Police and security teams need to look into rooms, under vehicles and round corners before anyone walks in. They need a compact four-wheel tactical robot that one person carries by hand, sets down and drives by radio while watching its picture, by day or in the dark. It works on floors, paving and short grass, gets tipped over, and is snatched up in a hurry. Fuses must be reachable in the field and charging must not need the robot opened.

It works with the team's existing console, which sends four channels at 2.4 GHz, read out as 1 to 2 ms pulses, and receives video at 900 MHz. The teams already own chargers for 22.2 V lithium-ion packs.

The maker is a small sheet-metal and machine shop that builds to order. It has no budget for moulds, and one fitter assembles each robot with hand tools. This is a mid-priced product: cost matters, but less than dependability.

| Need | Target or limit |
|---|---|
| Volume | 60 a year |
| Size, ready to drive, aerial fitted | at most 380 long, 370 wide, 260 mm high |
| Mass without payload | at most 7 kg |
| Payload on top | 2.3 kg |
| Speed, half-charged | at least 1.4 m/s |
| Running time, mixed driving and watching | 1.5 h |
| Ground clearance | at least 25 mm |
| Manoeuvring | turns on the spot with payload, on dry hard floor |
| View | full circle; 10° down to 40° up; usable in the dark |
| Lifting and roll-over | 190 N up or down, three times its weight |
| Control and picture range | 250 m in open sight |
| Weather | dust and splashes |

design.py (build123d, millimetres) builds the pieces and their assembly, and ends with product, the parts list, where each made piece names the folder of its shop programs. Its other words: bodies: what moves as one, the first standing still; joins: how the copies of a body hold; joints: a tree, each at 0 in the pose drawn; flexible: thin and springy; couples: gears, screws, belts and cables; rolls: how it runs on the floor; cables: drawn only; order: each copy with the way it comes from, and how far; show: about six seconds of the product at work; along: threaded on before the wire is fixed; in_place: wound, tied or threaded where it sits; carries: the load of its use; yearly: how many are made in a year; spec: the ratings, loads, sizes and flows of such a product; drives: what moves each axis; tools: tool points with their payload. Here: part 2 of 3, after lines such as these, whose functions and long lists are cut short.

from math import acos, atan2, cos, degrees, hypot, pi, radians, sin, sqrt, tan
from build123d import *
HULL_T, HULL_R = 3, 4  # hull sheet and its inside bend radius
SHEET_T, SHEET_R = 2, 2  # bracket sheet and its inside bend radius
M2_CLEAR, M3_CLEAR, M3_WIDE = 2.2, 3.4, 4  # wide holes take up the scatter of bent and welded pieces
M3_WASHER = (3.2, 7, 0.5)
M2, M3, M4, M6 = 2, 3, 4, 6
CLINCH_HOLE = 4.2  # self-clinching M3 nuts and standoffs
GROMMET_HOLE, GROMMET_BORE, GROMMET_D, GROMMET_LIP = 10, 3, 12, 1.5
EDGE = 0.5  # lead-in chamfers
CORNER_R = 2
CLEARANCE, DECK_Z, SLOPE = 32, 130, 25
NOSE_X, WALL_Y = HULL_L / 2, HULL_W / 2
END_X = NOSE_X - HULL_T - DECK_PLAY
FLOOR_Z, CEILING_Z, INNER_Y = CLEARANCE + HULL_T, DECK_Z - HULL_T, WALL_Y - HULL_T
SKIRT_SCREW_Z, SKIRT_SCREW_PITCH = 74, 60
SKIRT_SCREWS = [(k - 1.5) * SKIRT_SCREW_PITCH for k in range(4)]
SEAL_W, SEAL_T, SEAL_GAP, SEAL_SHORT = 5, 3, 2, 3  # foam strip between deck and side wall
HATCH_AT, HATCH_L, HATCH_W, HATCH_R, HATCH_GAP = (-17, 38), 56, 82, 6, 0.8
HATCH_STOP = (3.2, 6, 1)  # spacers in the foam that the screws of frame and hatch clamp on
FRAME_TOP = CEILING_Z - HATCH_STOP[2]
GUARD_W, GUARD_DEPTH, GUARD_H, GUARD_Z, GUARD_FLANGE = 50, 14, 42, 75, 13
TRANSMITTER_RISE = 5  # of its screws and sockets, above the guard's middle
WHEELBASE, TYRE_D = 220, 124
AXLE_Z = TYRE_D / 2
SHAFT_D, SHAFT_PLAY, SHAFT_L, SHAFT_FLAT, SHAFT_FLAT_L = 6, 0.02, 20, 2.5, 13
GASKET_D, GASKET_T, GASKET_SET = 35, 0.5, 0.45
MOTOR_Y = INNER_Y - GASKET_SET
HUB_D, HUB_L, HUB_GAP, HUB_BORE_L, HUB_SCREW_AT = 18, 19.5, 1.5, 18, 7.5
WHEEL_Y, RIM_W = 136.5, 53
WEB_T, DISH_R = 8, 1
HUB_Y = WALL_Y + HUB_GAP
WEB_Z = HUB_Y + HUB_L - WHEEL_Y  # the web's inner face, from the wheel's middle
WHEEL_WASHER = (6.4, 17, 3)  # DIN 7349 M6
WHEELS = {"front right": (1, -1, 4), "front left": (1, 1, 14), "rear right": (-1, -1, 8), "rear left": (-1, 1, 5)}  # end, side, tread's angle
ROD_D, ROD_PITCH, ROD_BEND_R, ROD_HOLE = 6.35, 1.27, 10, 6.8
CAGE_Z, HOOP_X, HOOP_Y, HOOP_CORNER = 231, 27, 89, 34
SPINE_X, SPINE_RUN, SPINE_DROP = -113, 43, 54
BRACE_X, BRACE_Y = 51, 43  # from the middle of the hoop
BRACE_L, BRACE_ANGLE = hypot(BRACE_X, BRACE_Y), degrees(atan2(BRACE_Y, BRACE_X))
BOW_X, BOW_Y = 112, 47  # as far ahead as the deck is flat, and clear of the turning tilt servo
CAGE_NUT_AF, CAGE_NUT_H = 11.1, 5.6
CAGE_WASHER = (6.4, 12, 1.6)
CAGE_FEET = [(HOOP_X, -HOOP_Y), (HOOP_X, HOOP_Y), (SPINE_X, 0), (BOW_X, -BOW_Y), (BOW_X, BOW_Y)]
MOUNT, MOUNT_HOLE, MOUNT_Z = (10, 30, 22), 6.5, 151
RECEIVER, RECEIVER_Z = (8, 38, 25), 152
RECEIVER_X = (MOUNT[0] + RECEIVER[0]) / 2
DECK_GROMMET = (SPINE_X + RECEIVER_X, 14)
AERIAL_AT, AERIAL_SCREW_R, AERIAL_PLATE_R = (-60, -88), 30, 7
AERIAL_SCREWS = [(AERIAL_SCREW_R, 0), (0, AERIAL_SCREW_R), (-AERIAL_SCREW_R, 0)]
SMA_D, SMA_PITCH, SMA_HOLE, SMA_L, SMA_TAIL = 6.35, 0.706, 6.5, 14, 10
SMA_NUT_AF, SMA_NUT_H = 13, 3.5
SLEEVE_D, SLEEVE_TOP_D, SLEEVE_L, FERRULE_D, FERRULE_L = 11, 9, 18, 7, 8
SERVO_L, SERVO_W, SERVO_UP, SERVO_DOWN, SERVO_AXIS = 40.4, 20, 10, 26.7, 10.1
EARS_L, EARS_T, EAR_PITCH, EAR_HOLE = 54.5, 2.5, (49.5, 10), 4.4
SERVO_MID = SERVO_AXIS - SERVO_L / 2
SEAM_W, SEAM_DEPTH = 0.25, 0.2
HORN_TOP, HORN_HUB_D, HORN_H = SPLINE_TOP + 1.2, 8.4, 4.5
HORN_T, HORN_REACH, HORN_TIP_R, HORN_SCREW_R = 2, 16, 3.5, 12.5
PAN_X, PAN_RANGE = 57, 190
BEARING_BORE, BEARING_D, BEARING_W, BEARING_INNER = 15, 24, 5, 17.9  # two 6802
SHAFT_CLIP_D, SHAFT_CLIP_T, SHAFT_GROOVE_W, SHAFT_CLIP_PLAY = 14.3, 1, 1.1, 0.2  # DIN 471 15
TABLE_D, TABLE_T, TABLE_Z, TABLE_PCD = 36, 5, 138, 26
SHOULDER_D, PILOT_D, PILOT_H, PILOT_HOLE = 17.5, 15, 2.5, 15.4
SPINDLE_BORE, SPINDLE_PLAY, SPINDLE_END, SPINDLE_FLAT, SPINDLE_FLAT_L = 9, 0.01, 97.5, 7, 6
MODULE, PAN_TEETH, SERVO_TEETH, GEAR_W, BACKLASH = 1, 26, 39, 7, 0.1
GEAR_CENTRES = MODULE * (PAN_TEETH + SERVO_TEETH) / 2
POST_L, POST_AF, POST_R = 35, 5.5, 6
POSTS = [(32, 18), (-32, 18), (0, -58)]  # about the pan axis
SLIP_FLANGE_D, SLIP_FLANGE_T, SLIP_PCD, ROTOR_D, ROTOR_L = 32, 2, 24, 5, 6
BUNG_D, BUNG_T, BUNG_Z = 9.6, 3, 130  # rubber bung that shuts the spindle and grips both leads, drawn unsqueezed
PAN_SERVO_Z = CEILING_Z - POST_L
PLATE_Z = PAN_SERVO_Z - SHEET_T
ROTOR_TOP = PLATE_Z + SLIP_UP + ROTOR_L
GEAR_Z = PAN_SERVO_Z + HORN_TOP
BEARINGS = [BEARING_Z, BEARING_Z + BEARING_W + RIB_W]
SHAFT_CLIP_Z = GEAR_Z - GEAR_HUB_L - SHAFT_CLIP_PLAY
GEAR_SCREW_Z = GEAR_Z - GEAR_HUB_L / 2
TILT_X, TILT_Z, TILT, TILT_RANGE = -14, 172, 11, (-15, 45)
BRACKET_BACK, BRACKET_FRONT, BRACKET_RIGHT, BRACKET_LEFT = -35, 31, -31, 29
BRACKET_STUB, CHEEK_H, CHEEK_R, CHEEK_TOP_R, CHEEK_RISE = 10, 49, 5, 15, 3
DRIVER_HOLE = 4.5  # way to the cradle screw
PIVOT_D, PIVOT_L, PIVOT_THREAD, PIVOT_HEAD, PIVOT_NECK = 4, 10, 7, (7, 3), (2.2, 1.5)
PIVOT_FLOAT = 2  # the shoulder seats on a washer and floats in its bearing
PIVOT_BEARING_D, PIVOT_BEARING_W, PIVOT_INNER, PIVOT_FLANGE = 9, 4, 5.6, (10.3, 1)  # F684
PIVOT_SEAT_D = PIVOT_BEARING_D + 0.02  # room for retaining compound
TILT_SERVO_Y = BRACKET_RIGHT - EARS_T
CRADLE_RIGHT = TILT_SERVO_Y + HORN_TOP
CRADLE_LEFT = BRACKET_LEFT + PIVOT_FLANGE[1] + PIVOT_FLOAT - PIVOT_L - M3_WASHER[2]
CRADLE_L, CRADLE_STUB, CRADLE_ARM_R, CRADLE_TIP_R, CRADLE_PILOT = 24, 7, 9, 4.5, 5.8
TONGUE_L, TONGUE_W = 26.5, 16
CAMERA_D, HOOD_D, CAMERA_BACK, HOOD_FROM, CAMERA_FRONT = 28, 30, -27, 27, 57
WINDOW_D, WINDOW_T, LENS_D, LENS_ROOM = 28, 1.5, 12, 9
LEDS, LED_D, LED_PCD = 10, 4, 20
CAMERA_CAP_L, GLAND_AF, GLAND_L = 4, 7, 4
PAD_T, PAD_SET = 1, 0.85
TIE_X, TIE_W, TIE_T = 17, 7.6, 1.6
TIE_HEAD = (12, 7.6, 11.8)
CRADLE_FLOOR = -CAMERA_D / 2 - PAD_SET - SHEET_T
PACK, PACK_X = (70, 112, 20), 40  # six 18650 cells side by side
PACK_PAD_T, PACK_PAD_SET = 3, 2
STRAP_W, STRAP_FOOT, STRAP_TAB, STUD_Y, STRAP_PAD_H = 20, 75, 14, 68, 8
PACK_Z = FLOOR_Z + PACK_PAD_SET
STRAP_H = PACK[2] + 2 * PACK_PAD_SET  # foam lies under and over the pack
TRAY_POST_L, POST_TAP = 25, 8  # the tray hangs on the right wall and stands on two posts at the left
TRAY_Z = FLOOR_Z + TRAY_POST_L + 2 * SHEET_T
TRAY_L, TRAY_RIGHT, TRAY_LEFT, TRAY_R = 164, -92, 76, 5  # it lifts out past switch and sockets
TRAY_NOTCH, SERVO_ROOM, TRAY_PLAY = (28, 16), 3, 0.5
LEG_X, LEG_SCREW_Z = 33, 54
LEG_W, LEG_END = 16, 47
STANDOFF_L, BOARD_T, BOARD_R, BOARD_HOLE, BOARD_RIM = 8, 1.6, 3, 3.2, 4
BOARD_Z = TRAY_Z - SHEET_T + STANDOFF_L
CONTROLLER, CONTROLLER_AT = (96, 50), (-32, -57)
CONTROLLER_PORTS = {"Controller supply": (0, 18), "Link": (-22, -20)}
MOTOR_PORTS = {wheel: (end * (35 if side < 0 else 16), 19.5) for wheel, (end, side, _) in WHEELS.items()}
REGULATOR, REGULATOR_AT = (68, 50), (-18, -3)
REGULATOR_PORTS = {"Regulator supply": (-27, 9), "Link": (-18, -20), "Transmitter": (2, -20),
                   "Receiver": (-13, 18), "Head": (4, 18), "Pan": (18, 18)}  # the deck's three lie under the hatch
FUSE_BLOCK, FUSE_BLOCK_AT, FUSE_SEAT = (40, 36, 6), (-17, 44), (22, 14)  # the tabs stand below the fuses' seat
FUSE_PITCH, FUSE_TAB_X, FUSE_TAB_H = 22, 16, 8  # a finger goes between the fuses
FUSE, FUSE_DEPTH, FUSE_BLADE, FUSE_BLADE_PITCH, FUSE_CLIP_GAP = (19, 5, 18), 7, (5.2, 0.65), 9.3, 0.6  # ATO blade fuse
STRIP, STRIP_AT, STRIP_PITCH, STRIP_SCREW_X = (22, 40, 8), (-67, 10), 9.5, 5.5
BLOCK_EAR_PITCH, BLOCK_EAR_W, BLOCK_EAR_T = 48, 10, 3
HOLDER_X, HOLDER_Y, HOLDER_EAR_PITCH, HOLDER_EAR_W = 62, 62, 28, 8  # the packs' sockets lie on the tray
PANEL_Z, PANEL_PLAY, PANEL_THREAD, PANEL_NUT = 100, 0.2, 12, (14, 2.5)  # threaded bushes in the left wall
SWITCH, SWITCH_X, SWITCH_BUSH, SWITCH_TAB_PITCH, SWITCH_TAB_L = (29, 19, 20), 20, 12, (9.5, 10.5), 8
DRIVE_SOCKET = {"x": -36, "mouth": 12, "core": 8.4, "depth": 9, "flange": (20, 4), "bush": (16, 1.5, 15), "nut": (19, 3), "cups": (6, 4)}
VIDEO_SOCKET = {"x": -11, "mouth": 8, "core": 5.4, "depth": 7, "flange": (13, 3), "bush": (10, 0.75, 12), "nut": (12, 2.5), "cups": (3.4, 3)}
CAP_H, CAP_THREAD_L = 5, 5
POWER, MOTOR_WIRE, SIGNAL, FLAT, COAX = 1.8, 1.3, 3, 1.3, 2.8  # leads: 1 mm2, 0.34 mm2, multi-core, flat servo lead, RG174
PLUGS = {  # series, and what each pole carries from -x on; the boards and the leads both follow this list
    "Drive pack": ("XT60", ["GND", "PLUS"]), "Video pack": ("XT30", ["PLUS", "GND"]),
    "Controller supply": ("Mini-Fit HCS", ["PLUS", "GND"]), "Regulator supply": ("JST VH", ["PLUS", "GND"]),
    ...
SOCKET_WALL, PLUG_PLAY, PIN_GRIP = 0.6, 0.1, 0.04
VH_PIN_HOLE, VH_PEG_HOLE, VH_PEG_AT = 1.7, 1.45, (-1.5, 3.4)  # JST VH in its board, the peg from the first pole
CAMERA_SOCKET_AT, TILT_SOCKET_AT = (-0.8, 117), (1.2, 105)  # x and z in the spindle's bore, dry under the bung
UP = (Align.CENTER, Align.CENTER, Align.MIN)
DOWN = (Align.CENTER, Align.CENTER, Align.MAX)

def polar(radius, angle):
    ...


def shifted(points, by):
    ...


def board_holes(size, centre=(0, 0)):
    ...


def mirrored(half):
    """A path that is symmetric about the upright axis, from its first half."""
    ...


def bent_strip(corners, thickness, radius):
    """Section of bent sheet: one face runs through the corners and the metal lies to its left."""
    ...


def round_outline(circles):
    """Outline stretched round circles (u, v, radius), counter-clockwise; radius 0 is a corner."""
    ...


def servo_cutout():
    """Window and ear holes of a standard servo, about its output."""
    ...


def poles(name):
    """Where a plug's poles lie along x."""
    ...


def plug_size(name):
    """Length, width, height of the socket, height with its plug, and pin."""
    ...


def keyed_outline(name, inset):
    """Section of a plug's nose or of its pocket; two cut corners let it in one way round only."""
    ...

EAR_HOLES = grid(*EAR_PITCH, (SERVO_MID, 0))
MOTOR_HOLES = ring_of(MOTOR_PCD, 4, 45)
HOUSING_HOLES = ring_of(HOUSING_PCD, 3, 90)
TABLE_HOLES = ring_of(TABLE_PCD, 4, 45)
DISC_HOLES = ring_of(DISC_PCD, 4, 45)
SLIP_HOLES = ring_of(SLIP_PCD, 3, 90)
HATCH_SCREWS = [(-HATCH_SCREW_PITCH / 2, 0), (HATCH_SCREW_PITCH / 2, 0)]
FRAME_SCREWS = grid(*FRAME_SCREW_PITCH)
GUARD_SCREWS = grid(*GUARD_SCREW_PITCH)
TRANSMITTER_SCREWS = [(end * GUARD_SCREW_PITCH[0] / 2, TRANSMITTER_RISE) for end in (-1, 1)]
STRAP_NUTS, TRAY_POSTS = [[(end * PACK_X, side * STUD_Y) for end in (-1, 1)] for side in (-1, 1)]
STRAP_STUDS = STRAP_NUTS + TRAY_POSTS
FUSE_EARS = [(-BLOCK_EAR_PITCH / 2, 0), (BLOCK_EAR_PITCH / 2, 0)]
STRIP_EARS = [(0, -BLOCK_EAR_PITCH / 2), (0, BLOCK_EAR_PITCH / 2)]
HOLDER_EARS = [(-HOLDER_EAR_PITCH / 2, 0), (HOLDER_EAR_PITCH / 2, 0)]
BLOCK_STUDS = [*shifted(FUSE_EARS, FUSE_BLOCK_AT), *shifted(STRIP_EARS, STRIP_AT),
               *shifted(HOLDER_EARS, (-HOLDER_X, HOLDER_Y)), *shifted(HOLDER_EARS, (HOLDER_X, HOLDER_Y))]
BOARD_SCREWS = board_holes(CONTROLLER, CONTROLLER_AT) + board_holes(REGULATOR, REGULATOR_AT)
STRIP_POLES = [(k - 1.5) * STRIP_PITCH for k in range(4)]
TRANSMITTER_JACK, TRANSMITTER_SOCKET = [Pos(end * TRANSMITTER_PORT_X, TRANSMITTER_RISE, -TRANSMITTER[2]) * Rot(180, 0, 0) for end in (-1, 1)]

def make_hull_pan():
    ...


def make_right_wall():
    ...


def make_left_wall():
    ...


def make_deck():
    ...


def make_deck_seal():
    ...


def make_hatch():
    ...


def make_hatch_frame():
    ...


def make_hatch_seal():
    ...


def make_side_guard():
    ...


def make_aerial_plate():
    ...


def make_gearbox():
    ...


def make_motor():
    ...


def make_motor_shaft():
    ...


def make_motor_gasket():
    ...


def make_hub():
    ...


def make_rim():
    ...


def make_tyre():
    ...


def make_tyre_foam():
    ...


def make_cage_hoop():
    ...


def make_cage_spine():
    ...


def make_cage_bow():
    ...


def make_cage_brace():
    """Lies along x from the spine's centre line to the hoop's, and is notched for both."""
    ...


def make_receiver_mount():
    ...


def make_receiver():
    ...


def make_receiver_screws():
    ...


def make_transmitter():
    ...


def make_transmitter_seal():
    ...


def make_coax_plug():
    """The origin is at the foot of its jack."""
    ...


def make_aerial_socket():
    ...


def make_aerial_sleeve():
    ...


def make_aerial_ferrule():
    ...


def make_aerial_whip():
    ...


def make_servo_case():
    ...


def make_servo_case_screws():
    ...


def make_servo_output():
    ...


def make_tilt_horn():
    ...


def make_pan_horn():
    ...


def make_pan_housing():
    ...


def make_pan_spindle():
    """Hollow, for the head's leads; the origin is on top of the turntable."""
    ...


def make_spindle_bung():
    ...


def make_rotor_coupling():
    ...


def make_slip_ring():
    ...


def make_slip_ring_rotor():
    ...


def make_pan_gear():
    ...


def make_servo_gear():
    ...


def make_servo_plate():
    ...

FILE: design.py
# ---------------------------------------------------------------- camera head

def make_camera_bracket():
    axis = (TILT_X, TILT_Z - TABLE_Z)
    root = [(BRACKET_BACK, BRACKET_STUB, 0), (BRACKET_FRONT, BRACKET_STUB, 0)]
    with BuildPart() as bracket:
        with BuildSketch(Plane.YZ.offset(BRACKET_BACK)):
            add(bent_strip([(BRACKET_RIGHT, BRACKET_STUB), (BRACKET_RIGHT, 0), (BRACKET_LEFT, 0), (BRACKET_LEFT, BRACKET_STUB)], HULL_T, HULL_R))
        extrude(amount=BRACKET_FRONT - BRACKET_BACK)
        with BuildSketch(Plane.XZ.offset(-BRACKET_RIGHT)):  # servo cheek
            add(round_outline([*root, (BRACKET_FRONT - CHEEK_R, CHEEK_H - CHEEK_R, CHEEK_R), (BRACKET_BACK + CORNER_R, CHEEK_H - CORNER_R, CORNER_R)]))
            with Locations(Location(axis, 180)):
                add(servo_cutout(), mode=Mode.SUBTRACT)
        extrude(amount=-HULL_T)
        with BuildSketch(Plane.XZ.offset(-BRACKET_LEFT)):  # pivot cheek
            add(round_outline([*root, (axis[0], axis[1] + CHEEK_RISE, CHEEK_TOP_R)]))
            with Locations(axis):
                Circle(PIVOT_SEAT_D / 2, mode=Mode.SUBTRACT)
                with Locations(polar(HORN_SCREW_R, 90 + TILT)):
                    Circle(DRIVER_HOLE / 2, mode=Mode.SUBTRACT)
        extrude(amount=HULL_T)
        Hole(PILOT_HOLE / 2)
        with Locations(*TABLE_HOLES):
            Hole(M3_CLEAR / 2)
    return bracket.part


def make_camera_cradle():
    stub = CRADLE_FLOOR + CRADLE_STUB
    root = [(-CRADLE_L / 2, stub, 0), (CRADLE_L / 2, stub, 0)]
    with BuildPart() as cradle:
        with BuildSketch(Plane.YZ):
            add(bent_strip([(CRADLE_RIGHT, stub), (CRADLE_RIGHT, CRADLE_FLOOR), (CRADLE_LEFT, CRADLE_FLOOR), (CRADLE_LEFT, stub)], SHEET_T, SHEET_R))
        extrude(amount=CRADLE_L / 2, both=True)
        with BuildSketch(Plane.XY.offset(CRADLE_FLOOR)):  # tongue that the camera is tied to
            RectangleRounded(TONGUE_L, TONGUE_W, CORNER_R, align=(Align.MIN, Align.CENTER))
        extrude(amount=SHEET_T)
        with BuildSketch(Plane.XZ.offset(-CRADLE_RIGHT)):  # horn arm
            add(round_outline([*root, (0, HORN_REACH, CRADLE_TIP_R)]))
            Circle(CRADLE_PILOT / 2, mode=Mode.SUBTRACT)
            with Locations((0, HORN_SCREW_R)):
                Circle(M2_CLEAR / 2, mode=Mode.SUBTRACT)
        extrude(amount=-SHEET_T)
        with BuildSketch(Plane.XZ.offset(-CRADLE_LEFT)):  # pivot arm
            add(round_outline([*root, (0, 0, CRADLE_ARM_R)]))
            Circle(M3_CLEAR / 2, mode=Mode.SUBTRACT)
        extrude(amount=SHEET_T)
    return cradle.part


def make_camera_pad():
    with BuildPart() as pad:
        with BuildSketch():
            with Locations(((TONGUE_L - CRADLE_L / 2) / 2, 0)):
                RectangleRounded(TONGUE_L + CRADLE_L / 2, TONGUE_W - 2 * CORNER_R, CORNER_R)
        extrude(amount=PAD_T)
    return pad.part


def make_camera():
    """Looks along z."""
    with BuildPart() as camera:
        with Locations((0, 0, CAMERA_BACK)):
            Cylinder(CAMERA_D / 2, HOOD_FROM - CAMERA_BACK, align=UP)
            fillet(camera.edges().sort_by(Axis.Z)[0], CORNER_R)
        with BuildSketch(Plane.XY.offset(CAMERA_BACK + CAMERA_CAP_L)):  # seam of the rear cap
            Circle(CAMERA_D)
            Circle(CAMERA_D / 2 - SEAM_DEPTH, mode=Mode.SUBTRACT)
        extrude(amount=SEAM_W, mode=Mode.SUBTRACT)
        with Locations((0, 0, HOOD_FROM)):
            Cylinder(HOOD_D / 2, CAMERA_FRONT - HOOD_FROM, align=UP)
        chamfer(camera.edges().filter_by(GeomType.CIRCLE).group_by(SortBy.RADIUS)[-1], 0.4)
        with Locations((0, 0, CAMERA_FRONT)):
            Hole(WINDOW_D / 2, WINDOW_T)
            Hole(WINDOW_D / 2 - 1, LENS_ROOM)
        with Locations((0, 0, CAMERA_FRONT - WINDOW_T)):
            Cylinder(LENS_D / 2, LENS_ROOM, align=DOWN)
            Hole(LENS_D / 2 - 2, 2)
    return camera.part


def make_camera_gland():
    with BuildPart() as gland:
        with BuildSketch(Plane.XY.offset(CAMERA_BACK)):
            RegularPolygon(GLAND_AF / 2, 6, major_radius=False)
        extrude(amount=-GLAND_L / 2)
        with Locations((0, 0, CAMERA_BACK)):
            Cylinder(GLAND_AF / 2 - EDGE, GLAND_L, align=DOWN)
        fillet(gland.edges().sort_by(Axis.Z)[0], 1)
    return gland.part


def make_camera_window():
    with BuildPart() as window:
        with Locations((0, 0, CAMERA_FRONT)):
            Cylinder(WINDOW_D / 2, WINDOW_T, align=DOWN)
    return window.part


def make_camera_lamps():
    with BuildPart() as lamps:
        with Locations((0, 0, CAMERA_FRONT - LENS_ROOM)):
            with PolarLocations(LED_PCD / 2, LEDS):
                Cylinder(LED_D / 2, 6, align=UP)
            fillet(lamps.edges().group_by(Axis.Z)[-1], LED_D / 2 - 0.2)
            Cylinder(WINDOW_D / 2 - 1, 1, align=UP)
            Cylinder(LENS_D / 2, 1, align=UP, mode=Mode.SUBTRACT)
    return lamps.part


def make_camera_tie():
    def loop(grown):
        return round_outline([(0, 0, CAMERA_D / 2 + grown), (-TONGUE_W / 2, CRADLE_FLOOR, grown), (TONGUE_W / 2, CRADLE_FLOOR, grown)])

    with BuildPart() as tie:
        with BuildSketch(Plane.YZ):
            add(loop(TIE_T))
            add(loop(0), mode=Mode.SUBTRACT)
        extrude(amount=TIE_W)
    return tie.part


def make_tie_head():
    with BuildPart() as head:
        with Locations((TIE_W / 2, (CAMERA_D + TIE_HEAD[1]) / 2, 0)):
            Box(*TIE_HEAD)
        add(make_camera_tie(), mode=Mode.SUBTRACT)
    return head.part


def make_pivot_screw():
    with BuildPart() as screw:
        Cylinder(PIVOT_HEAD[0] / 2, PIVOT_HEAD[1], align=UP)
        chamfer(screw.edges().sort_by(Axis.Z)[-1], 0.3)
        Cylinder((PIVOT_D - SHAFT_PLAY) / 2, PIVOT_L, align=DOWN)
        Cylinder(PIVOT_NECK[0] / 2, PIVOT_L + PIVOT_NECK[1], align=DOWN)
        with Locations((0, 0, -PIVOT_L - PIVOT_NECK[1])):
            Cylinder(M3 / 2, PIVOT_THREAD - PIVOT_NECK[1], align=DOWN)
        with BuildSketch(Plane.XY.offset(PIVOT_HEAD[1])):
            RegularPolygon(1, 6, major_radius=False)
        extrude(amount=-2, mode=Mode.SUBTRACT)
    return screw.part


def make_pivot_outer_ring():
    with BuildPart() as outer:
        Cylinder(PIVOT_BEARING_D / 2, PIVOT_BEARING_W, align=DOWN)
        Cylinder(PIVOT_FLANGE[0] / 2, PIVOT_FLANGE[1], align=DOWN)
        Hole(PIVOT_INNER / 2 + 0.05)
        Hole(PIVOT_BEARING_D / 2 - 0.7, 0.3)
    return outer.part


# ---------------------------------------------------------------- batteries and electronics

def make_pack():
    with BuildPart() as pack:
        Box(*PACK, align=UP)
        fillet(pack.edges().filter_by(Axis.X), PACK[2] * 0.4)
        fillet(pack.faces().filter_by(Axis.X).edges(), CORNER_R)
    return pack.part


def make_pack_pad():
    with BuildPart() as pad:
        with BuildSketch():
            RectangleRounded(PACK[0], PACK[1] - PACK[2], CORNER_R)
        extrude(amount=PACK_PAD_T)
    return pad.part


def make_strap_pad():
    with BuildPart() as pad:
        Box(STRAP_W, PACK_PAD_T, STRAP_PAD_H, align=(Align.CENTER, Align.MAX, Align.CENTER))
    return pad.part


def make_pack_strap():
    end, side, top = PACK[0] / 2 + PACK_PAD_SET, PACK[1] / 2 + PACK_PAD_SET, STRAP_H
    with BuildPart() as strap:
        with BuildSketch(Plane.YZ):
            add(bent_strip(mirrored([(-STRAP_FOOT, 0), (-side, 0), (-side, top)]), SHEET_T, SHEET_R))
        extrude(amount=STRAP_W / 2, both=True)
        tips = strap.edges().filter_by(Axis.Z).group_by(Axis.Y)
        fillet(tips[0] + tips[-1], CORNER_R)
        with BuildSketch(Plane.XZ):  # cross arms, whose tabs keep the pack from sliding fore and aft
            add(bent_strip(mirrored([(-end, top - STRAP_TAB), (-end, top)]), SHEET_T, SHEET_R))
        extrude(amount=STRAP_W / 2, both=True)
        with Locations((0, -STUD_Y), (0, STUD_Y)):
            Hole(M3_CLEAR / 2)
    return strap.part


def make_tray():
    with BuildPart() as tray:
        with BuildSketch(Plane.YZ.offset(-LEG_X), Plane.YZ.offset(LEG_X)):
            add(bent_strip([(0, 0), (-INNER_Y, 0), (-INNER_Y, LEG_END - TRAY_Z)], SHEET_T, SHEET_R))
        extrude(amount=LEG_W / 2, both=True)
        fillet(tray.edges().filter_by(Axis.Y).group_by(Axis.Z)[0], CORNER_R)
        with BuildSketch():
            with Locations((0, (TRAY_LEFT + TRAY_RIGHT) / 2)):
                RectangleRounded(TRAY_L, TRAY_LEFT - TRAY_RIGHT, TRAY_R)
            with Locations((SWITCH_X, TRAY_LEFT)):  # passes the switch's terminals
                RectangleRounded(*TRAY_NOTCH, TRAY_R, mode=Mode.SUBTRACT)
        extrude(amount=-SHEET_T)
        with BuildSketch():  # the pan servo dips in here when a load bends the deck
            with Locations((PAN_X + SERVO_MID, -GEAR_CENTRES)):
                RectangleRounded(SERVO_L + 2 * SERVO_ROOM, SERVO_W + 2 * SERVO_ROOM, SERVO_ROOM)
        extrude(amount=-SHEET_T, mode=Mode.SUBTRACT)
        with Locations(*BOARD_SCREWS):
            Hole(CLINCH_HOLE / 2)
        with Locations(*BLOCK_STUDS):
            Hole(M3 / 2)
        with BuildSketch():  # slots take up the hull's width
            with Locations(*TRAY_POSTS):
                SlotCenterToCenter(2 * TRAY_PLAY, M3_WIDE, rotation=90)
        extrude(amount=-SHEET_T, mode=Mode.SUBTRACT)
        with BuildSketch(Plane.XZ):
            with Locations((-LEG_X, LEG_SCREW_Z - TRAY_Z), (LEG_X, LEG_SCREW_Z - TRAY_Z)):
                Circle(CLINCH_HOLE / 2)
        extrude(amount=WALL_Y, both=True, mode=Mode.SUBTRACT)
    return tray.part


def board(size):
    with BuildPart() as laminate:
        with BuildSketch():
            RectangleRounded(*size, BOARD_R)
            with Locations(*board_holes(size)):
                Circle(BOARD_HOLE / 2, mode=Mode.SUBTRACT)
        extrude(amount=BOARD_T)
    return laminate.part


def make_motor_controller():
    return board(CONTROLLER)


def make_regulator():
    first, second = poles("Regulator supply")
    with BuildPart() as regulator:
        add(board(REGULATOR))
        with Locations(REGULATOR_PORTS["Regulator supply"]):
            with Locations((first, 0), (second, 0)):
                Hole(VH_PIN_HOLE / 2)
            with Locations((first + VH_PEG_AT[0], VH_PEG_AT[1])):
                Hole(VH_PEG_HOLE / 2)
    return regulator.part


def eared_block(size, ears):
    with BuildPart() as block:
        Box(*size, align=UP)
        with BuildSketch():
            SlotCenterPoint((0, 0), ears[1], BLOCK_EAR_W)
        extrude(amount=BLOCK_EAR_T)
        with Locations(*ears):
            Hole(M3_CLEAR / 2)
    return block.part


def make_fuse_block():
    with BuildPart() as block:
        add(eared_block(FUSE_BLOCK, FUSE_EARS))
        Box(FUSE_SEAT[0], FUSE_BLOCK[1], FUSE_SEAT[1], align=UP)
        with Locations((0, 0, FUSE_SEAT[1])):
            with GridLocations(FUSE_BLADE_PITCH, FUSE_PITCH, 2, 2):
                Box(FUSE_BLADE[0], FUSE_CLIP_GAP, FUSE_DEPTH, align=DOWN, mode=Mode.SUBTRACT)
        with Locations((0, 0, FUSE_BLOCK[2])):
            with GridLocations(2 * FUSE_TAB_X, FUSE_PITCH, 2, 2):
                Box(0.8, 6.3, FUSE_TAB_H, align=UP)
    return block.part


def make_fuse():
    with BuildPart() as fuse:
        Box(FUSE[0], FUSE[1], FUSE[2] - FUSE_DEPTH, align=UP)
        fillet(fuse.edges().filter_by(Axis.Z), 1)
        with GridLocations(FUSE_BLADE_PITCH, 0, 2, 1):
            Box(*FUSE_BLADE, FUSE_DEPTH - EDGE, align=DOWN)
    return fuse.part


def make_terminal_block():
    with BuildPart() as block:
        add(eared_block(STRIP, STRIP_EARS))
        with Locations((0, 0, STRIP[2])):
            with GridLocations(0, STRIP_PITCH, 1, len(STRIP_POLES) + 1):
                Box(STRIP[0], 1.5, 5, align=UP)
    return block.part


def make_terminal_links():
    with BuildPart() as links:
        with Locations(*[(0, y, STRIP[2]) for y in STRIP_POLES]):
            Box(STRIP[0] - 3, STRIP_PITCH - 2, 1, align=UP)
            with GridLocations(2 * STRIP_SCREW_X, 0, 2, 1):
                Cylinder(3.2, 3, align=UP)
    return links.part


def make_switch():
    with BuildPart() as switch:
        Box(*SWITCH, align=DOWN)
        Cylinder(PANEL_THREAD / 2, SWITCH_BUSH, align=UP)
        with Locations((0, 0, -SWITCH[2])):
            with GridLocations(*SWITCH_TAB_PITCH, 3, 2):
                Box(0.8, 6.3, SWITCH_TAB_L, align=DOWN)
        with Locations(Location((0, 0, SWITCH_BUSH - 4), (0, -9, 0))):  # the lever, locked at run, is drawn as one with the case
            Cylinder(2, 10, align=UP)
            with Locations((0, 0, 13)):
                Cylinder(3, 10)  # pulled out to unlock
    return switch.part


def charging_socket(size):
    """Its contacts lie sunk in the core, and the plug or cap screws into the mouth."""
    (flange_d, flange_h), (bush_d, _, bush_l), (cup_pitch, cup_l) = size["flange"], size["bush"], size["cups"]
    with BuildPart() as body:
        Cylinder(flange_d / 2, flange_h, align=UP)
        chamfer(body.edges().sort_by(Axis.Z)[-1], EDGE)
        Cylinder(bush_d / 2, bush_l, align=DOWN)
        with Locations((0, 0, flange_h)):
            Hole(size["mouth"] / 2, size["depth"])
            Cylinder(size["core"] / 2, size["depth"], align=DOWN)
            with PolarLocations(size["core"] / 3, 4, 45):
                Hole(size["core"] / 11, size["depth"])
        with Locations((0, 0, -bush_l)):
            with GridLocations(cup_pitch, 0, 2, 1):
                Cylinder(cup_pitch / 5, cup_l, align=DOWN)
    return body.part


def socket_cap(size):
    with BuildPart() as cap:
        Cylinder(size["mouth"] / 2 + 2, CAP_H, align=UP)
        chamfer(cap.edges().sort_by(Axis.Z)[-1], EDGE)
        with PolarLocations(size["mouth"] / 2 + 2.5, 12):  # finger grooves
            Cylinder(1, CAP_H, align=UP, mode=Mode.SUBTRACT)
        Cylinder(size["mouth"] / 2, CAP_THREAD_L, align=DOWN)
        Cylinder(size["core"] / 2 + 0.2, CAP_THREAD_L + 0.2, align=DOWN, mode=Mode.SUBTRACT)
    return cap.part


def socket(name):
    """Latches, ribs and solder tails are left out"""
    length, width, height, _, pin = plug_size(name)
    with BuildPart() as shroud:
        Box(length, width, height, align=UP)
        with BuildSketch(Plane.XY.offset(height / 3)):
            add(keyed_outline(name, SOCKET_WALL))
        extrude(amount=height, mode=Mode.SUBTRACT)
        with Locations(*[(x, 0) for x in poles(name)]):
            Cylinder(pin / 2, height - 1, align=UP)
    return shroud.part


def plug(name):
    """It has the origin of its socket."""
    length, width, height, mated, pin = plug_size(name)
    with BuildPart() as housing:
        with BuildSketch(Plane.XY.offset(height / 3)):
            add(keyed_outline(name, SOCKET_WALL + PLUG_PLAY))
        extrude(amount=mated - height / 3)
        with Locations((0, 0, mated)):
            Box(length, width, mated - height - PLUG_PLAY, align=DOWN)
        with Locations(*[(x, 0) for x in poles(name)]):
            Cylinder((pin - PIN_GRIP) / 2, height, align=UP, mode=Mode.SUBTRACT)
    return housing.part


def pack_socket(name):
    """A socket that lies on its +y side, in a holder with two ears."""
    _, width, height, *_ = plug_size(name)
    with BuildPart() as holder:
        with BuildSketch(Plane.XZ.offset(-width / 2)):
            with Locations((0, height / 2)):
                SlotCenterToCenter(HOLDER_EAR_PITCH, HOLDER_EAR_W)
                Rectangle(plug_size(name)[0], height, mode=Mode.SUBTRACT)
                with Locations(*HOLDER_EARS):
                    Circle(M3_CLEAR / 2, mode=Mode.SUBTRACT)
        extrude(amount=BLOCK_EAR_T)
        add(socket(name))
    return holder.part


# ---------------------------------------------------------------- standard parts

def ring(bore, outside, height):
    with BuildPart() as piece:
        Cylinder(outside / 2, height, align=UP)
        Hole(bore / 2)
    return piece.part


def screw(thread, length, head_d, head_h, key, domed=False):
    with BuildPart() as piece:
        Cylinder(head_d / 2, head_h, align=UP)
        fillet(piece.edges().sort_by(Axis.Z)[-1], head_h * (0.8 if domed else 0.1))
        Cylinder(thread / 2, length, align=DOWN)
        chamfer(piece.edges().sort_by(Axis.Z)[0], thread * 0.1)
        with BuildSketch(Plane.XY.offset(head_h)):
            if key:
                RegularPolygon(key / 2, 6, major_radius=False)
            else:
                Rectangle(head_d / 2, thread / 5)
                Rectangle(thread / 5, head_d / 2)
        extrude(amount=-0.55 * head_h, mode=Mode.SUBTRACT)
    return piece.part


def set_screw(length):
    with BuildPart() as piece:
        Cylinder(M4 / 2, length, align=DOWN)
        chamfer(piece.edges().sort_by(Axis.Z)[0], 0.45)
        with BuildSketch():
            RegularPolygon(1, 6, major_radius=False)
        extrude(amount=-2, mode=Mode.SUBTRACT)
    return piece.part


def nut(thread, across, height, insert=0):
    with BuildPart() as piece:
        Cylinder(across / sqrt(3) + 0.01, height, align=UP)
        chamfer(piece.edges().filter_by(GeomType.CIRCLE), across * 0.07)
        with BuildSketch():
            RegularPolygon(across / 2, 6, major_radius=False)
        extrude(amount=height, mode=Mode.INTERSECT)
        if insert:
            with Locations((0, 0, height)):
                Cone(across * 0.47, across * 0.4, insert, align=UP)
        Hole(thread / 2)
    return piece.part


def hexagon_post(length):
    with BuildPart() as piece:
        Cylinder(0.59 * POST_AF, length, align=UP)
        chamfer(piece.edges().filter_by(GeomType.CIRCLE), 0.08 * POST_AF)
        with BuildSketch():
            RegularPolygon(POST_AF / 2, 6, major_radius=False, rotation=30)
        extrude(amount=length, mode=Mode.INTERSECT)
        with Locations((0, 0, 0), (0, 0, length - POST_TAP)):
            Cylinder(M3 / 2, POST_TAP, align=UP, mode=Mode.SUBTRACT)
    return piece.part


def make_clinch_nut():
    with BuildPart() as piece:
        Cylinder(6.3 / 2, 1.5, align=UP)
        Cylinder(CLINCH_HOLE / 2, 0.9, align=DOWN)
        Hole(M3 / 2)
    return piece.part


def make_clinch_stud():
    with BuildPart() as piece:
        Cylinder(M3 / 2, 10, align=UP)
        chamfer(piece.edges().sort_by(Axis.Z)[-1], 0.35)
    return piece.part


def make_bearing_outer_ring():
    with BuildPart() as outer:
        Cylinder(BEARING_D / 2, BEARING_W, align=UP)
        Hole(BEARING_INNER / 2 + 0.05)
        with Locations((0, 0, 0), (0, 0, BEARING_W)):  # the shields lie below the rings
            Cylinder(BEARING_D / 2 - 1.4, 0.6, mode=Mode.SUBTRACT)
    return outer.part


def circlip(bore, outside, thickness):
    with BuildPart() as clip:
        add(ring(bore, outside, thickness))
        Box(outside, 2.5, 3 * thickness, align=(Align.MIN, Align.CENTER, Align.CENTER), mode=Mode.SUBTRACT)
    return clip.part


def make_grommet():
    with BuildPart() as piece:
        with Locations((0, 0, GROMMET_LIP / 2), (0, 0, -HULL_T - GROMMET_LIP / 2)):
            Cylinder(GROMMET_D / 2, GROMMET_LIP)
        ends = piece.edges().group_by(Axis.Z)
        fillet(ends[0] + ends[-1], 1)
        Cylinder(GROMMET_HOLE / 2, HULL_T, align=DOWN)
        Hole(GROMMET_BORE / 2)
    return piece.part


# ---------------------------------------------------------------- places

def above(points, z):
    """Places at height z whose axis points up."""
    return [Pos(x, y, z) for x, y in points]


def below(points, z):
    """Places at height z whose axis points down."""
    return [Pos(x, y, z) * Rot(180, 0, 0) for x, y in points]


def sideways(x, y, z, side):
    """A place whose axis points to the left (side 1) or the right (-1)."""
    return Pos(x, y, z) * Rot(-90 * side, 0, 0)


def lengthways(x, y, z, end):
    """A place whose axis points forward (end 1) or back (-1)."""
    return Pos(x, y, z) * Rot(0, 90 * end, 0)


def axles(y):
    """The four wheel axes, pointing outward, this far from the middle."""
    return [sideways(end * WHEELBASE / 2, side * y, AXLE_Z, side) for end, side, _ in WHEELS.values()]


def on_board(at, port):
    return Pos(at[0] + port[0], at[1] + port[1], BOARD_Z + BOARD_T)


def on_tray(name, end):
    """A pack's socket, with its mouth to the left."""
    _, width, height, *_ = plug_size(name)
    return sideways(end * HOLDER_X, HOLDER_Y - height / 2, TRAY_Z + width / 2, 1)


TREADS = [sideways(end * WHEELBASE / 2, side * WHEEL_Y, AXLE_Z, -1) * Rot(0, 0, turn) for end, side, turn in WHEELS.values()]
RADIAL = Rot(-90, 0, 0)  # a set screw that comes from +y
GUARD = sideways(0, -WALL_Y, GUARD_Z, -1)
PAN = Pos(PAN_X, 0, 0)
PAN_SERVO = Pos(PAN_X, -GEAR_CENTRES, PAN_SERVO_Z)
SERVO_GEAR = PAN_SERVO * Rot(0, 0, 90)  # a tooth points into a gap of the pan gear
TILT_AXIS = (PAN_X + TILT_X, 0, TILT_Z)
TILT_SERVO = Location(Plane((TILT_AXIS[0], TILT_SERVO_Y, TILT_Z), x_dir=(-1, 0, 0), z_dir=(0, 1, 0)))
TILT_HORN = TILT_SERVO * Rot(0, 0, -TILT)
CRADLE = Pos(TILT_AXIS) * Rot(0, -TILT, 0)
CAMERA = CRADLE * Rot(0, 90, 0)
PIVOT = sideways(TILT_AXIS[0], BRACKET_LEFT + PIVOT_FLANGE[1], TILT_Z, 1)
AERIAL = Pos(*AERIAL_AT, DECK_Z + SMA_NUT_H)
SKIRT = [(end, y) for end in (1, -1) for y in SKIRT_SCREWS]
TRANSMITTER_FACE = GUARD * Pos(0, 0, GUARD_DEPTH - SHEET_T)
RECEIVERS = [Pos(SPINE_X, 0, RECEIVER_Z) * Rot(0, 0, turn) * Pos(RECEIVER_X, 0, 0) for turn in (0, 180)]
SLIP_RING = PAN * Pos(0, 0, PLATE_Z)
HATCH_STOPS = shifted(FRAME_SCREWS + HATCH_SCREWS, HATCH_AT)
DECK_SCREWS = shifted(FRAME_SCREWS, HATCH_AT) + shifted(AERIAL_SCREWS, AERIAL_AT)
STRAP_PADS = [Rot(0, 0, 90 * k) * Pos(0, PACK[1 - k % 2] / 2 + PACK_PAD_SET, PACK_Z + PACK[2] / 2 + k % 2 * (STRAP_TAB - STRAP_PAD_H) / 2) for k in range(4)]
FUSES = shifted([(0, FUSE_PITCH / 2), (0, -FUSE_PITCH / 2)], FUSE_BLOCK_AT)
DRIVE_WAY, VIDEO_WAY = 1, 0
DRIVE_CHARGING, VIDEO_CHARGING = [sideways(size["x"], WALL_Y, PANEL_Z, 1) for size in (DRIVE_SOCKET, VIDEO_SOCKET)]
BEHIND_WALL = Pos(0, 0, -HULL_T) * Rot(180, 0, 0)
ON_CONTROLLER = {name: on_board(CONTROLLER_AT, port) for name, port in (CONTROLLER_PORTS | MOTOR_PORTS).items()}
ON_REGULATOR = {name: on_board(REGULATOR_AT, port) for name, port in REGULATOR_PORTS.items()}
ON_TRAY = {"Drive pack": on_tray("Drive pack", -1), "Video pack": on_tray("Video pack", 1)}

IN_SPINDLE = {name: PAN * Pos(x, 0, z) * Rot(0, 0, 90) for name, (x, z) in (("Camera", CAMERA_SOCKET_AT), ("Tilt", TILT_SOCKET_AT))}

if __name__ == "__main__":
    cap_screw, skirt_screw = screw(M3, 8, 5.5, 3, 2.5), screw(M3, 10, 5.5, 3, 2.5)
    button_screw = screw(M3, 8, 5.7, 1.65, 2, domed=True)
    disc_screw = screw(M3, 10, 5.7, 1.65, 2, domed=True)
    ear_screw = screw(M3, 12, 5.6, 2.4, 0, domed=True)
    horn_screw = screw(M3, 5, 5.6, 2.4, 0, domed=True)
    board_screw = screw(M3, 6, 5.6, 2.4, 0, domed=True)
    clinch_nut, clinch_stud, small_lock_nut = make_clinch_nut(), make_clinch_stud(), nut(M3, 5.5, 2.4, 1.6)
    short_set_screw, washer, tray_post = set_screw(5), ring(*M3_WASHER), hexagon_post(TRAY_POST_L)
    gearbox, motor, motor_shaft, motor_gasket = make_gearbox(), make_motor(), make_motor_shaft(), make_motor_gasket()
    hub, rim, tyre, tyre_foam = make_hub(), make_rim(), make_tyre(), make_tyre_foam()
    wheel_washer, wheel_nut = ring(*WHEEL_WASHER), nut(M6, 10, 5.2, 1.8)
    brace, bow, cage_washer = make_cage_brace(), make_cage_bow(), ring(*CAGE_WASHER)
    cage_nut, cage_lock_nut = nut(ROD_D, CAGE_NUT_AF, CAGE_NUT_H), nut(ROD_D, CAGE_NUT_AF, CAGE_NUT_H, 2.3)
    servo_case, servo_case_screws, servo_output = make_servo_case(), make_servo_case_screws(), make_servo_output()
    outer_ring, inner_ring = make_bearing_outer_ring(), ring(BEARING_BORE, BEARING_INNER, BEARING_W)
    post, standoff = hexagon_post(POST_L), ring(M3, CLINCH_HOLE, STANDOFF_L)
    pack, pack_pad, pack_strap, strap_pad, fuse = make_pack(), make_pack_pad(), make_pack_strap(), make_strap_pad(), make_fuse()
    deck_seal, hatch_stop, receiver, receiver_screws = make_deck_seal(), ring(*HATCH_STOP), make_receiver(), make_receiver_screws()
    motor_socket, motor_plug, link_socket, link_plug = socket("Motor"), plug("Motor"), socket("Link"), plug("Link")
    transmitter_plug = plug("Transmitter")

    assembly = Compound(children=[
        Pos(0, 0, CLEARANCE) * make_hull_pan(),  # Hull pan-1
        Pos(0, HULL_T / 2 - WALL_Y, CLEARANCE) * make_right_wall(),  # Right wall-1
        Pos(0, WALL_Y - HULL_T / 2, CLEARANCE) * make_left_wall(),  # Left wall-1
        Pos(0, 0, DECK_Z) * make_deck(),  # Deck-1
        *[Pos(0, side * (WALL_Y - SEAL_W / 2), DECK_Z) * deck_seal for side in (-1, 1)],  # Deck seal
        *[lengthways(end * (END_X - HULL_T), y, SKIRT_SCREW_Z, -end) * clinch_nut for end, y in SKIRT],  # Skirt nut
        *[lengthways(end * NOSE_X, y, SKIRT_SCREW_Z, end) * skirt_screw for end, y in SKIRT],  # Skirt screw
        Pos(*HATCH_AT, FRAME_TOP - SHEET_T) * make_hatch_frame(),  # Hatch frame-1
        Pos(*HATCH_AT, FRAME_TOP) * make_hatch_seal(),  # Hatch seal-1
        *[place * hatch_stop for place in above(HATCH_STOPS, FRAME_TOP)],  # Hatch stop
        Pos(*HATCH_AT, CEILING_Z) * make_hatch(),  # Hatch-1
        Pos(*AERIAL_AT, CEILING_Z - SHEET_T) * make_aerial_plate(),  # Aerial plate-1
        *[place * clinch_nut for place in below(HATCH_STOPS, FRAME_TOP - SHEET_T)],  # Deck nut
        *[place * clinch_nut for place in below(shifted(AERIAL_SCREWS, AERIAL_AT), CEILING_Z - SHEET_T)],  # Deck nut
        *[place * cap_screw for place in above(DECK_SCREWS, DECK_Z)],  # Deck screw
        *[place * button_screw for place in above(shifted(HATCH_SCREWS, HATCH_AT), DECK_Z)],  # Hatch screw
        GUARD * make_side_guard(),  # Side guard-1
        TRANSMITTER_FACE * make_transmitter(),  # Video transmitter-1
        GUARD * Pos(0, TRANSMITTER_RISE, 0) * make_transmitter_seal(),  # Transmitter seal-1
        TRANSMITTER_FACE * TRANSMITTER_JACK * make_coax_plug(),  # Coax plug-1
        *[GUARD * place * clinch_nut for place in below(GUARD_SCREWS, -HULL_T)],  # Guard nut
        *[GUARD * place * cap_screw for place in above(GUARD_SCREWS, SHEET_T)],  # Guard screw
        *[GUARD * place * button_screw for place in above(TRANSMITTER_SCREWS, GUARD_DEPTH)],  # Transmitter screw
        Pos(*DECK_GROMMET, DECK_Z) * make_grommet(),  # Grommet-1

        *[place * gearbox for place in axles(MOTOR_Y)],  # Gearbox
        *[place * motor for place in axles(MOTOR_Y)],  # Motor
        *[place * motor_shaft for place in axles(MOTOR_Y)],  # Motor shaft
        *[place * motor_gasket for place in axles(INNER_Y - GASKET_T)],  # Motor gasket
        *[place * hole * button_screw for place in axles(WALL_Y) for hole in above(MOTOR_HOLES, 0)],  # Motor screw
        *[place * hub for place in axles(HUB_Y)],  # Hub
        *[place * Pos(0, SHAFT_FLAT + 5, HUB_SCREW_AT) * RADIAL * short_set_screw for place in axles(HUB_Y)],  # Hub screw
        *[place * rim for place in axles(WHEEL_Y)],  # Rim
        *[place * tyre for place in TREADS],  # Tyre
        *[place * tyre_foam for place in TREADS],  # Tyre foam
        *[place * wheel_washer for place in axles(WHEEL_Y + WEB_Z + WEB_T)],  # Wheel washer
        *[place * wheel_nut for place in axles(WHEEL_Y + WEB_Z + WEB_T + WHEEL_WASHER[2])],  # Wheel nut

        Pos(HOOP_X, 0, CAGE_Z) * make_cage_hoop(),  # Cage hoop-1
        Pos(HOOP_X, 0, CAGE_Z) * make_cage_spine(),  # Cage spine-1
        *[Pos(HOOP_X - BRACE_X, 0, CAGE_Z) * Rot(turn, 0, 0) * Rot(0, 0, BRACE_ANGLE) * brace for turn in (0, 180)],  # Cage brace
        *[Pos(HOOP_X, side * BOW_Y, CAGE_Z) * Rot(0, 0, 180) * bow for side in (-1, 1)],  # Cage bow
        *[place * Rot(0, 0, 30) * cage_nut for place in above(CAGE_FEET, DECK_Z)],  # Cage nut
        *[place * cage_washer for place in below(CAGE_FEET, CEILING_Z)],  # Cage washer
        *[place * Rot(0, 0, 30) * cage_lock_nut for place in below(CAGE_FEET, CEILING_Z - CAGE_WASHER[2])],  # Cage lock nut
        Pos(SPINE_X, 0, MOUNT_Z) * make_receiver_mount(),  # Receiver mount-1
        Pos(SPINE_X, ROD_D / 2 + 10, MOUNT_Z) * RADIAL * set_screw(10),  # Mount screw-1
        *[place * receiver for place in RECEIVERS],  # Receiver
        *[place * receiver_screws for place in RECEIVERS],  # Receiver screws
        Pos(*AERIAL_AT, CEILING_Z - SHEET_T) * make_aerial_socket(),  # Aerial socket-1
        Pos(*AERIAL_AT, DECK_Z) * nut(SMA_D, SMA_NUT_AF, SMA_NUT_H),  # Aerial nut-1
        AERIAL * make_aerial_sleeve(),  # Aerial sleeve-1
        AERIAL * Pos(0, 0, SLEEVE_L) * make_aerial_ferrule(),  # Aerial ferrule-1
        AERIAL * Pos(0, 0, SLEEVE_L + FERRULE_L) * make_aerial_whip(),  # Aerial whip-1

        PAN * Pos(0, 0, CEILING_Z) * make_pan_housing(),  # Pan housing-1
        *[PAN * place * button_screw for place in above(HOUSING_HOLES, DECK_Z)],  # Housing screw
        *[PAN * Pos(0, 0, z) * outer_ring for z in BEARINGS],  # Pan bearing outer
        *[PAN * Pos(0, 0, z) * inner_ring for z in BEARINGS],  # Pan bearing inner
        PAN * Pos(0, 0, TABLE_Z) * make_pan_spindle(),  # Pan spindle-1
        PAN * Pos(0, 0, BUNG_Z) * make_spindle_bung(),  # Spindle bung-1
        PAN * Pos(0, 0, GEAR_Z) * make_pan_gear(),  # Pan gear-1
        PAN * Pos(0, SPINDLE_FLAT + 5, GEAR_SCREW_Z) * RADIAL * short_set_screw,  # Gear screw-1
        PAN * Pos(0, 0, SHAFT_CLIP_Z - SHAFT_CLIP_T) * circlip(SHAFT_CLIP_D, SHAFT_CLIP_D + 4.4, SHAFT_CLIP_T),  # Spindle clip-1
        *[PAN * place * post for place in above(POSTS, PAN_SERVO_Z)],  # Post
        *[PAN * place * button_screw for place in above(POSTS, DECK_Z)],  # Post screw
        *[PAN * place * button_screw for place in below(POSTS, PLATE_Z - M3_WASHER[2])],  # Post screw
        *[PAN * place * washer for place in below(POSTS, PLATE_Z)],  # Post washer
        PAN * Pos(0, 0, PLATE_Z) * make_servo_plate(),  # Servo plate-1
        SLIP_RING * make_slip_ring(),  # Slip ring-1
        SLIP_RING * make_slip_ring_rotor(),  # Slip ring rotor-1
        PAN * Pos(0, 0, ROTOR_TOP - BUNG_T) * make_rotor_coupling(),  # Rotor coupling-1
        *[SLIP_RING * place * clinch_nut for place in above(SLIP_HOLES, SHEET_T)],  # Slip ring nut
        *[SLIP_RING * place * washer for place in below(SLIP_HOLES, -SLIP_FLANGE_T)],  # Slip ring washer
        *[SLIP_RING * place * button_screw for place in below(SLIP_HOLES, -SLIP_FLANGE_T - M3_WASHER[2])],  # Slip ring screw
        PAN_SERVO * servo_case,  # Pan servo-1
        SERVO_GEAR * servo_output,  # Pan servo output-1
        SERVO_GEAR * make_pan_horn(),  # Pan horn-1
        SERVO_GEAR * Pos(0, 0, HORN_TOP) * make_servo_gear(),  # Servo gear-1
        *[SERVO_GEAR * place * disc_screw for place in above(DISC_HOLES, HORN_TOP + GEAR_W)],  # Disc screw

        PAN * Pos(0, 0, TABLE_Z) * make_camera_bracket(),  # Camera bracket-1
        *[PAN * place * button_screw for place in above(TABLE_HOLES, TABLE_Z + HULL_T)],  # Bracket screw
        TILT_SERVO * servo_case,  # Tilt servo-1
        TILT_SERVO * servo_case_screws,  # Tilt servo screws-1
        TILT_HORN * servo_output,  # Tilt servo output-1
        TILT_HORN * make_tilt_horn(),  # Tilt horn-1
        *[place * Pos(0, 0, HORN_TOP) * horn_screw for place in (SERVO_GEAR, TILT_HORN)],  # Horn screw
        *[PAN_SERVO * place * ear_screw for place in above(EAR_HOLES, EARS_T + M3_WASHER[2])],  # Ear screw
        *[TILT_SERVO * place * ear_screw for place in below(EAR_HOLES, -M3_WASHER[2])],  # Ear screw
        *[PAN_SERVO * place * washer for place in above(EAR_HOLES, EARS_T)],  # Ear washer
        *[TILT_SERVO * place * washer for place in below(EAR_HOLES, 0)],  # Ear washer
        *[PAN_SERVO * place * Rot(0, 0, 30) * small_lock_nut for place in below(EAR_HOLES, -SHEET_T)],  # Ear nut
        *[TILT_SERVO * place * Rot(0, 0, 30) * small_lock_nut for place in above(EAR_HOLES, EARS_T + HULL_T)],  # Ear nut
        CRADLE * make_camera_cradle(),  # Camera cradle-1
        TILT_HORN * Pos(0, HORN_SCREW_R, HORN_TOP + SHEET_T) * screw(M2, 6, 4, 1.6, 0, domed=True),  # Cradle screw-1
        TILT_HORN * Pos(0, HORN_SCREW_R, HORN_TOP - HORN_T) * Rot(180, 0, 0) * nut(M2, 4, 1.6),  # Cradle nut-1
        CRADLE * sideways(0, CRADLE_LEFT - SHEET_T, 0, -1) * small_lock_nut,  # Pivot nut-1
        sideways(TILT_AXIS[0], CRADLE_LEFT, TILT_Z, 1) * washer,  # Pivot washer-1
        PIVOT * Pos(0, 0, PIVOT_FLOAT) * make_pivot_screw(),  # Pivot screw-1
        PIVOT * make_pivot_outer_ring(),  # Pivot bearing outer-1
        PIVOT * Pos(0, 0, -PIVOT_BEARING_W) * ring(PIVOT_D, PIVOT_INNER, PIVOT_BEARING_W),  # Pivot bearing inner-1
        CRADLE * Pos(0, 0, CRADLE_FLOOR + SHEET_T) * make_camera_pad(),  # Camera pad-1
        CAMERA * make_camera(),  # Camera-1
        CAMERA * make_camera_gland(),  # Camera gland-1
        CAMERA * make_camera_window(),  # Camera window-1
        CAMERA * make_camera_lamps(),  # Camera lamps-1
        CRADLE * Pos(TIE_X, 0, 0) * make_camera_tie(),  # Camera tie-1
        CRADLE * Pos(TIE_X, 0, 0) * make_tie_head(),  # Tie head-1

        *[place * clinch_stud for place in above(STRAP_STUDS, CLEARANCE)],  # Strap stud
        *[Pos(end * PACK_X, 0, z) * pack_pad for z in (FLOOR_Z, PACK_Z + PACK[2]) for end in (-1, 1)],  # Pack pad
        Pos(-PACK_X, 0, PACK_Z) * pack,  # Drive pack-1
        Pos(PACK_X, 0, PACK_Z) * pack,  # Video pack-1
        *[Pos(end * PACK_X, 0, FLOOR_Z) * pack_strap for end in (-1, 1)],  # Pack strap
        *[Pos(end * PACK_X, 0, 0) * place * strap_pad for end in (-1, 1) for place in STRAP_PADS],  # Strap pad
        *[place * small_lock_nut for place in above(STRAP_NUTS, FLOOR_Z + SHEET_T)],  # Strap nut
        *[place * tray_post for place in above(TRAY_POSTS, FLOOR_Z + SHEET_T)],  # Tray post
        Pos(0, 0, TRAY_Z) * make_tray(),  # Tray-1
        *[place * washer for place in above(TRAY_POSTS, TRAY_Z)],  # Tray washer
        *[place * button_screw for place in above(TRAY_POSTS, TRAY_Z + M3_WASHER[2])],  # Tray screw
        *[sideways(end * LEG_X, SHEET_T - INNER_Y, LEG_SCREW_Z, 1) * clinch_nut for end in (-1, 1)],  # Leg nut
        *[sideways(end * LEG_X, -WALL_Y, LEG_SCREW_Z, -1) * button_screw for end in (-1, 1)],  # Leg screw
        *[place * standoff for place in above(BOARD_SCREWS, TRAY_Z - SHEET_T)],  # Standoff
        Pos(*CONTROLLER_AT, BOARD_Z) * make_motor_controller(),  # Motor controller-1
        Pos(*REGULATOR_AT, BOARD_Z) * make_regulator(),  # Regulator-1
        *[place * board_screw for place in above(BOARD_SCREWS, BOARD_Z + BOARD_T)],  # Board screw
        Pos(*FUSE_BLOCK_AT, TRAY_Z) * make_fuse_block(),  # Fuse block-1
        Pos(*FUSES[DRIVE_WAY], TRAY_Z + FUSE_SEAT[1]) * fuse,  # Drive fuse-1
        Pos(*FUSES[VIDEO_WAY], TRAY_Z + FUSE_SEAT[1]) * fuse,  # Video fuse-1
        Pos(*STRIP_AT, TRAY_Z) * make_terminal_block(),  # Terminal block-1
        Pos(*STRIP_AT, TRAY_Z) * make_terminal_links(),  # Terminal links-1
        *[place * clinch_stud for place in above(BLOCK_STUDS, TRAY_Z - SHEET_T)],  # Block stud
        *[place * small_lock_nut for place in above(BLOCK_STUDS, TRAY_Z + BLOCK_EAR_T)],  # Block nut
        sideways(SWITCH_X, INNER_Y, PANEL_Z, 1) * make_switch(),  # Main switch-1
        sideways(SWITCH_X, WALL_Y, PANEL_Z, 1) * nut(PANEL_THREAD, *PANEL_NUT),  # Panel nut-1
        DRIVE_CHARGING * charging_socket(DRIVE_SOCKET),  # Drive socket-1
        DRIVE_CHARGING * BEHIND_WALL * nut(DRIVE_SOCKET["bush"][0], *DRIVE_SOCKET["nut"]),  # Drive socket nut-1
        DRIVE_CHARGING * Pos(0, 0, DRIVE_SOCKET["flange"][1]) * socket_cap(DRIVE_SOCKET),  # Drive socket cap-1
        VIDEO_CHARGING * charging_socket(VIDEO_SOCKET),  # Video socket-1
        VIDEO_CHARGING * BEHIND_WALL * nut(VIDEO_SOCKET["bush"][0], *VIDEO_SOCKET["nut"]),  # Video socket nut-1
        VIDEO_CHARGING * Pos(0, 0, VIDEO_SOCKET["flange"][1]) * socket_cap(VIDEO_SOCKET),  # Video socket cap-1

        ON_TRAY["Drive pack"] * pack_socket("Drive pack"),  # Drive pack socket-1
        ON_TRAY["Drive pack"] * plug("Drive pack"),  # Drive pack plug-1
        ON_TRAY["Video pack"] * pack_socket("Video pack"),  # Video pack socket-1
        ON_TRAY["Video pack"] * plug("Video pack"),  # Video pack plug-1
        ON_CONTROLLER["Controller supply"] * socket("Controller supply"),  # Controller supply socket-1
        ON_CONTROLLER["Controller supply"] * plug("Controller supply"),  # Controller supply plug-1
        *[ON_CONTROLLER[wheel] * motor_socket for wheel in WHEELS],  # Motor socket
        *[ON_CONTROLLER[wheel] * motor_plug for wheel in WHEELS],  # Motor plug
        *[places["Link"] * link_socket for places in (ON_CONTROLLER, ON_REGULATOR)],  # Link socket
        *[places["Link"] * link_plug for places in (ON_CONTROLLER, ON_REGULATOR)],  # Link plug
        ON_REGULATOR["Regulator supply"] * socket("Regulator supply"),  # Regulator supply socket-1
        ON_REGULATOR["Regulator supply"] * plug("Regulator supply"),  # Regulator supply plug-1
        ON_REGULATOR["Transmitter"] * socket("Transmitter"),  # Transmitter socket-1
        *[place * transmitter_plug for place in (ON_REGULATOR["Transmitter"], TRANSMITTER_FACE * TRANSMITTER_SOCKET)],  # Transmitter plug
        ON_REGULATOR["Receiver"] * socket("Receiver"),  # Receiver socket-1
        ON_REGULATOR["Receiver"] * plug("Receiver"),  # Receiver plug-1
        ON_REGULATOR["Head"] * socket("Head"),  # Head socket-1
        ON_REGULATOR["Head"] * plug("Head"),  # Head plug-1
        ON_REGULATOR["Pan"] * socket("Pan"),  # Pan socket-1
        ON_REGULATOR["Pan"] * plug("Pan"),  # Pan plug-1
        IN_SPINDLE["Camera"] * socket("Camera"),  # Camera socket-1
        IN_SPINDLE["Camera"] * plug("Camera"),  # Camera plug-1
        IN_SPINDLE["Tilt"] * socket("Tilt"),  # Tilt socket-1
        IN_SPINDLE["Tilt"] * plug("Tilt"),  # Tilt plug-1
    ])


# ---------------------------------------------------------------- the product

def copies(name, first, last=None):
    """Names of copies: 1 to first, or first to last."""
    return [f"{name}-{k}" for k in (range(first, last + 1) if last else range(1, first + 1))]


def made(name, material, finish):
    return {name: {"folder": name.lower().replace(" ", "_"), "material": material, "finish": finish}}


def bought(name, sold_as, finish, material=None, grams=None, threads=None):
    given = {"bought": sold_as, "finish": finish, "material": material, "grams": grams, "threads": threads}
    return {name: {key: value for key, value in given.items() if value}}


def thread(d, pitch, start, end, male=False, places=((0, 0),)):
    return [{"male": male, "d": d, "pitch": pitch, "from": [x, y, start], "to": [x, y, end]} for x, y in places]


def put(names, way=None, travel=30):
    step = {"put": [names] if isinstance(names, str) else names}
    return {**step, "from": list(way), "travel": travel} if way else step


def cable(d, colour, corners, bodies=()):
    """A lead through these corners, each rounded; bodies names those that carry its first corners."""
    points = [Vector(corner) for corner in corners]
    bodies = [*bodies, *["hull"] * len(points)]
    ways = [(b - a).normalized() for a, b in zip(points, points[1:])]
    through = [[bodies[0], points[0], ways[0]]]
    for body, corner, before, after in zip(bodies[1:], points[1:], ways, ways[1:]):
        leg = BEND_RATIO * d * tan(radians(before.get_angle(after)) / 2)
        through += [[body, corner - before * leg, before], [body, corner + after * leg, after]]
    through.append([bodies[len(points) - 1], points[-1], ways[-1]])
    return {"d": d, "finish": f"{colour} plastic", "through": [[body, list(point), list(way)] for body, point, way in through]}


def over(start, height, end, via=()):
    """Corners of a lead that rises from start, crosses at that height by the places in via (which may give their own), and drops to end."""
    corners = [(*place, height)[:3] for place in (start[:2], *via)]
    return [start, *corners, (*end[:2], corners[-1][2]), end]


def spot(place, x, z):
    return tuple((place * Pos(x, 0, z)).position)


def pole_x(name, net):
    return poles(name)[PLUGS[name][1].index(net)] if net else 0


def plug_end(places, name, net=None, place=None):
    """Where a lead enters its plug: a single wire at the pole that carries its net, a cable in the middle."""
    return spot(places[place or name], pole_x(name, net), plug_size(name)[3])


def fuse_tab(way, end):
    return FUSES[way][0] + end * FUSE_TAB_X, FUSES[way][1], TRAY_Z + FUSE_BLOCK[2] + FUSE_TAB_H


def terminal(rail, net, end, side=0):
    """The rear (-1) or front (1) screw of a pole; two wires lie on its two sides."""
    return STRIP_AT[0] + end * STRIP_SCREW_X, STRIP_AT[1] + STRIP_POLES[STRIP_NETS.index((rail, net))] + side * POWER, TRAY_Z + STRIP[2] + 3


def switch_tag(way, column):
    return SWITCH_X + column * SWITCH_TAB_PITCH[0], INNER_Y - SWITCH[2] - SWITCH_TAB_L, PANEL_Z + (way - 0.5) * SWITCH_TAB_PITCH[1]


def socket_cup(size, net):
    return size["x"] + (1 if net == "PLUS" else -1) * size["cups"][0] / 2, WALL_Y - size["bush"][2] - size["cups"][1], PANEL_Z


def pack_lead(name, net):
    """From the pack's left end, up between tray and wall, into its plug."""
    x, y, z = plug_end(ON_TRAY, name, net)
    low = PACK_Z + PACK[2] / 2
    return [(x, PACK[1] / 2, low), (x, PACK_LEAD_Y, low), (x, PACK_LEAD_Y, z), (x, y, z)]


def from_holder(name, net, height, end, via=()):
    """From the back of a pack's socket."""
    x, y, z = spot(ON_TRAY[name], pole_x(name, net), 0)
    return [(x, y, z), *over((x, y - TURN_ROOM, z), height, end, via)]


def from_panel(tag, height, end, via=(), room=1):
    """From a tag behind the left wall: inward, to that height, across and down."""
    corners = over((tag[0], tag[1] - room * TURN_ROOM, tag[2]), height or tag[2], end, via)
    return [tag, *corners[0 if height else 1:]]
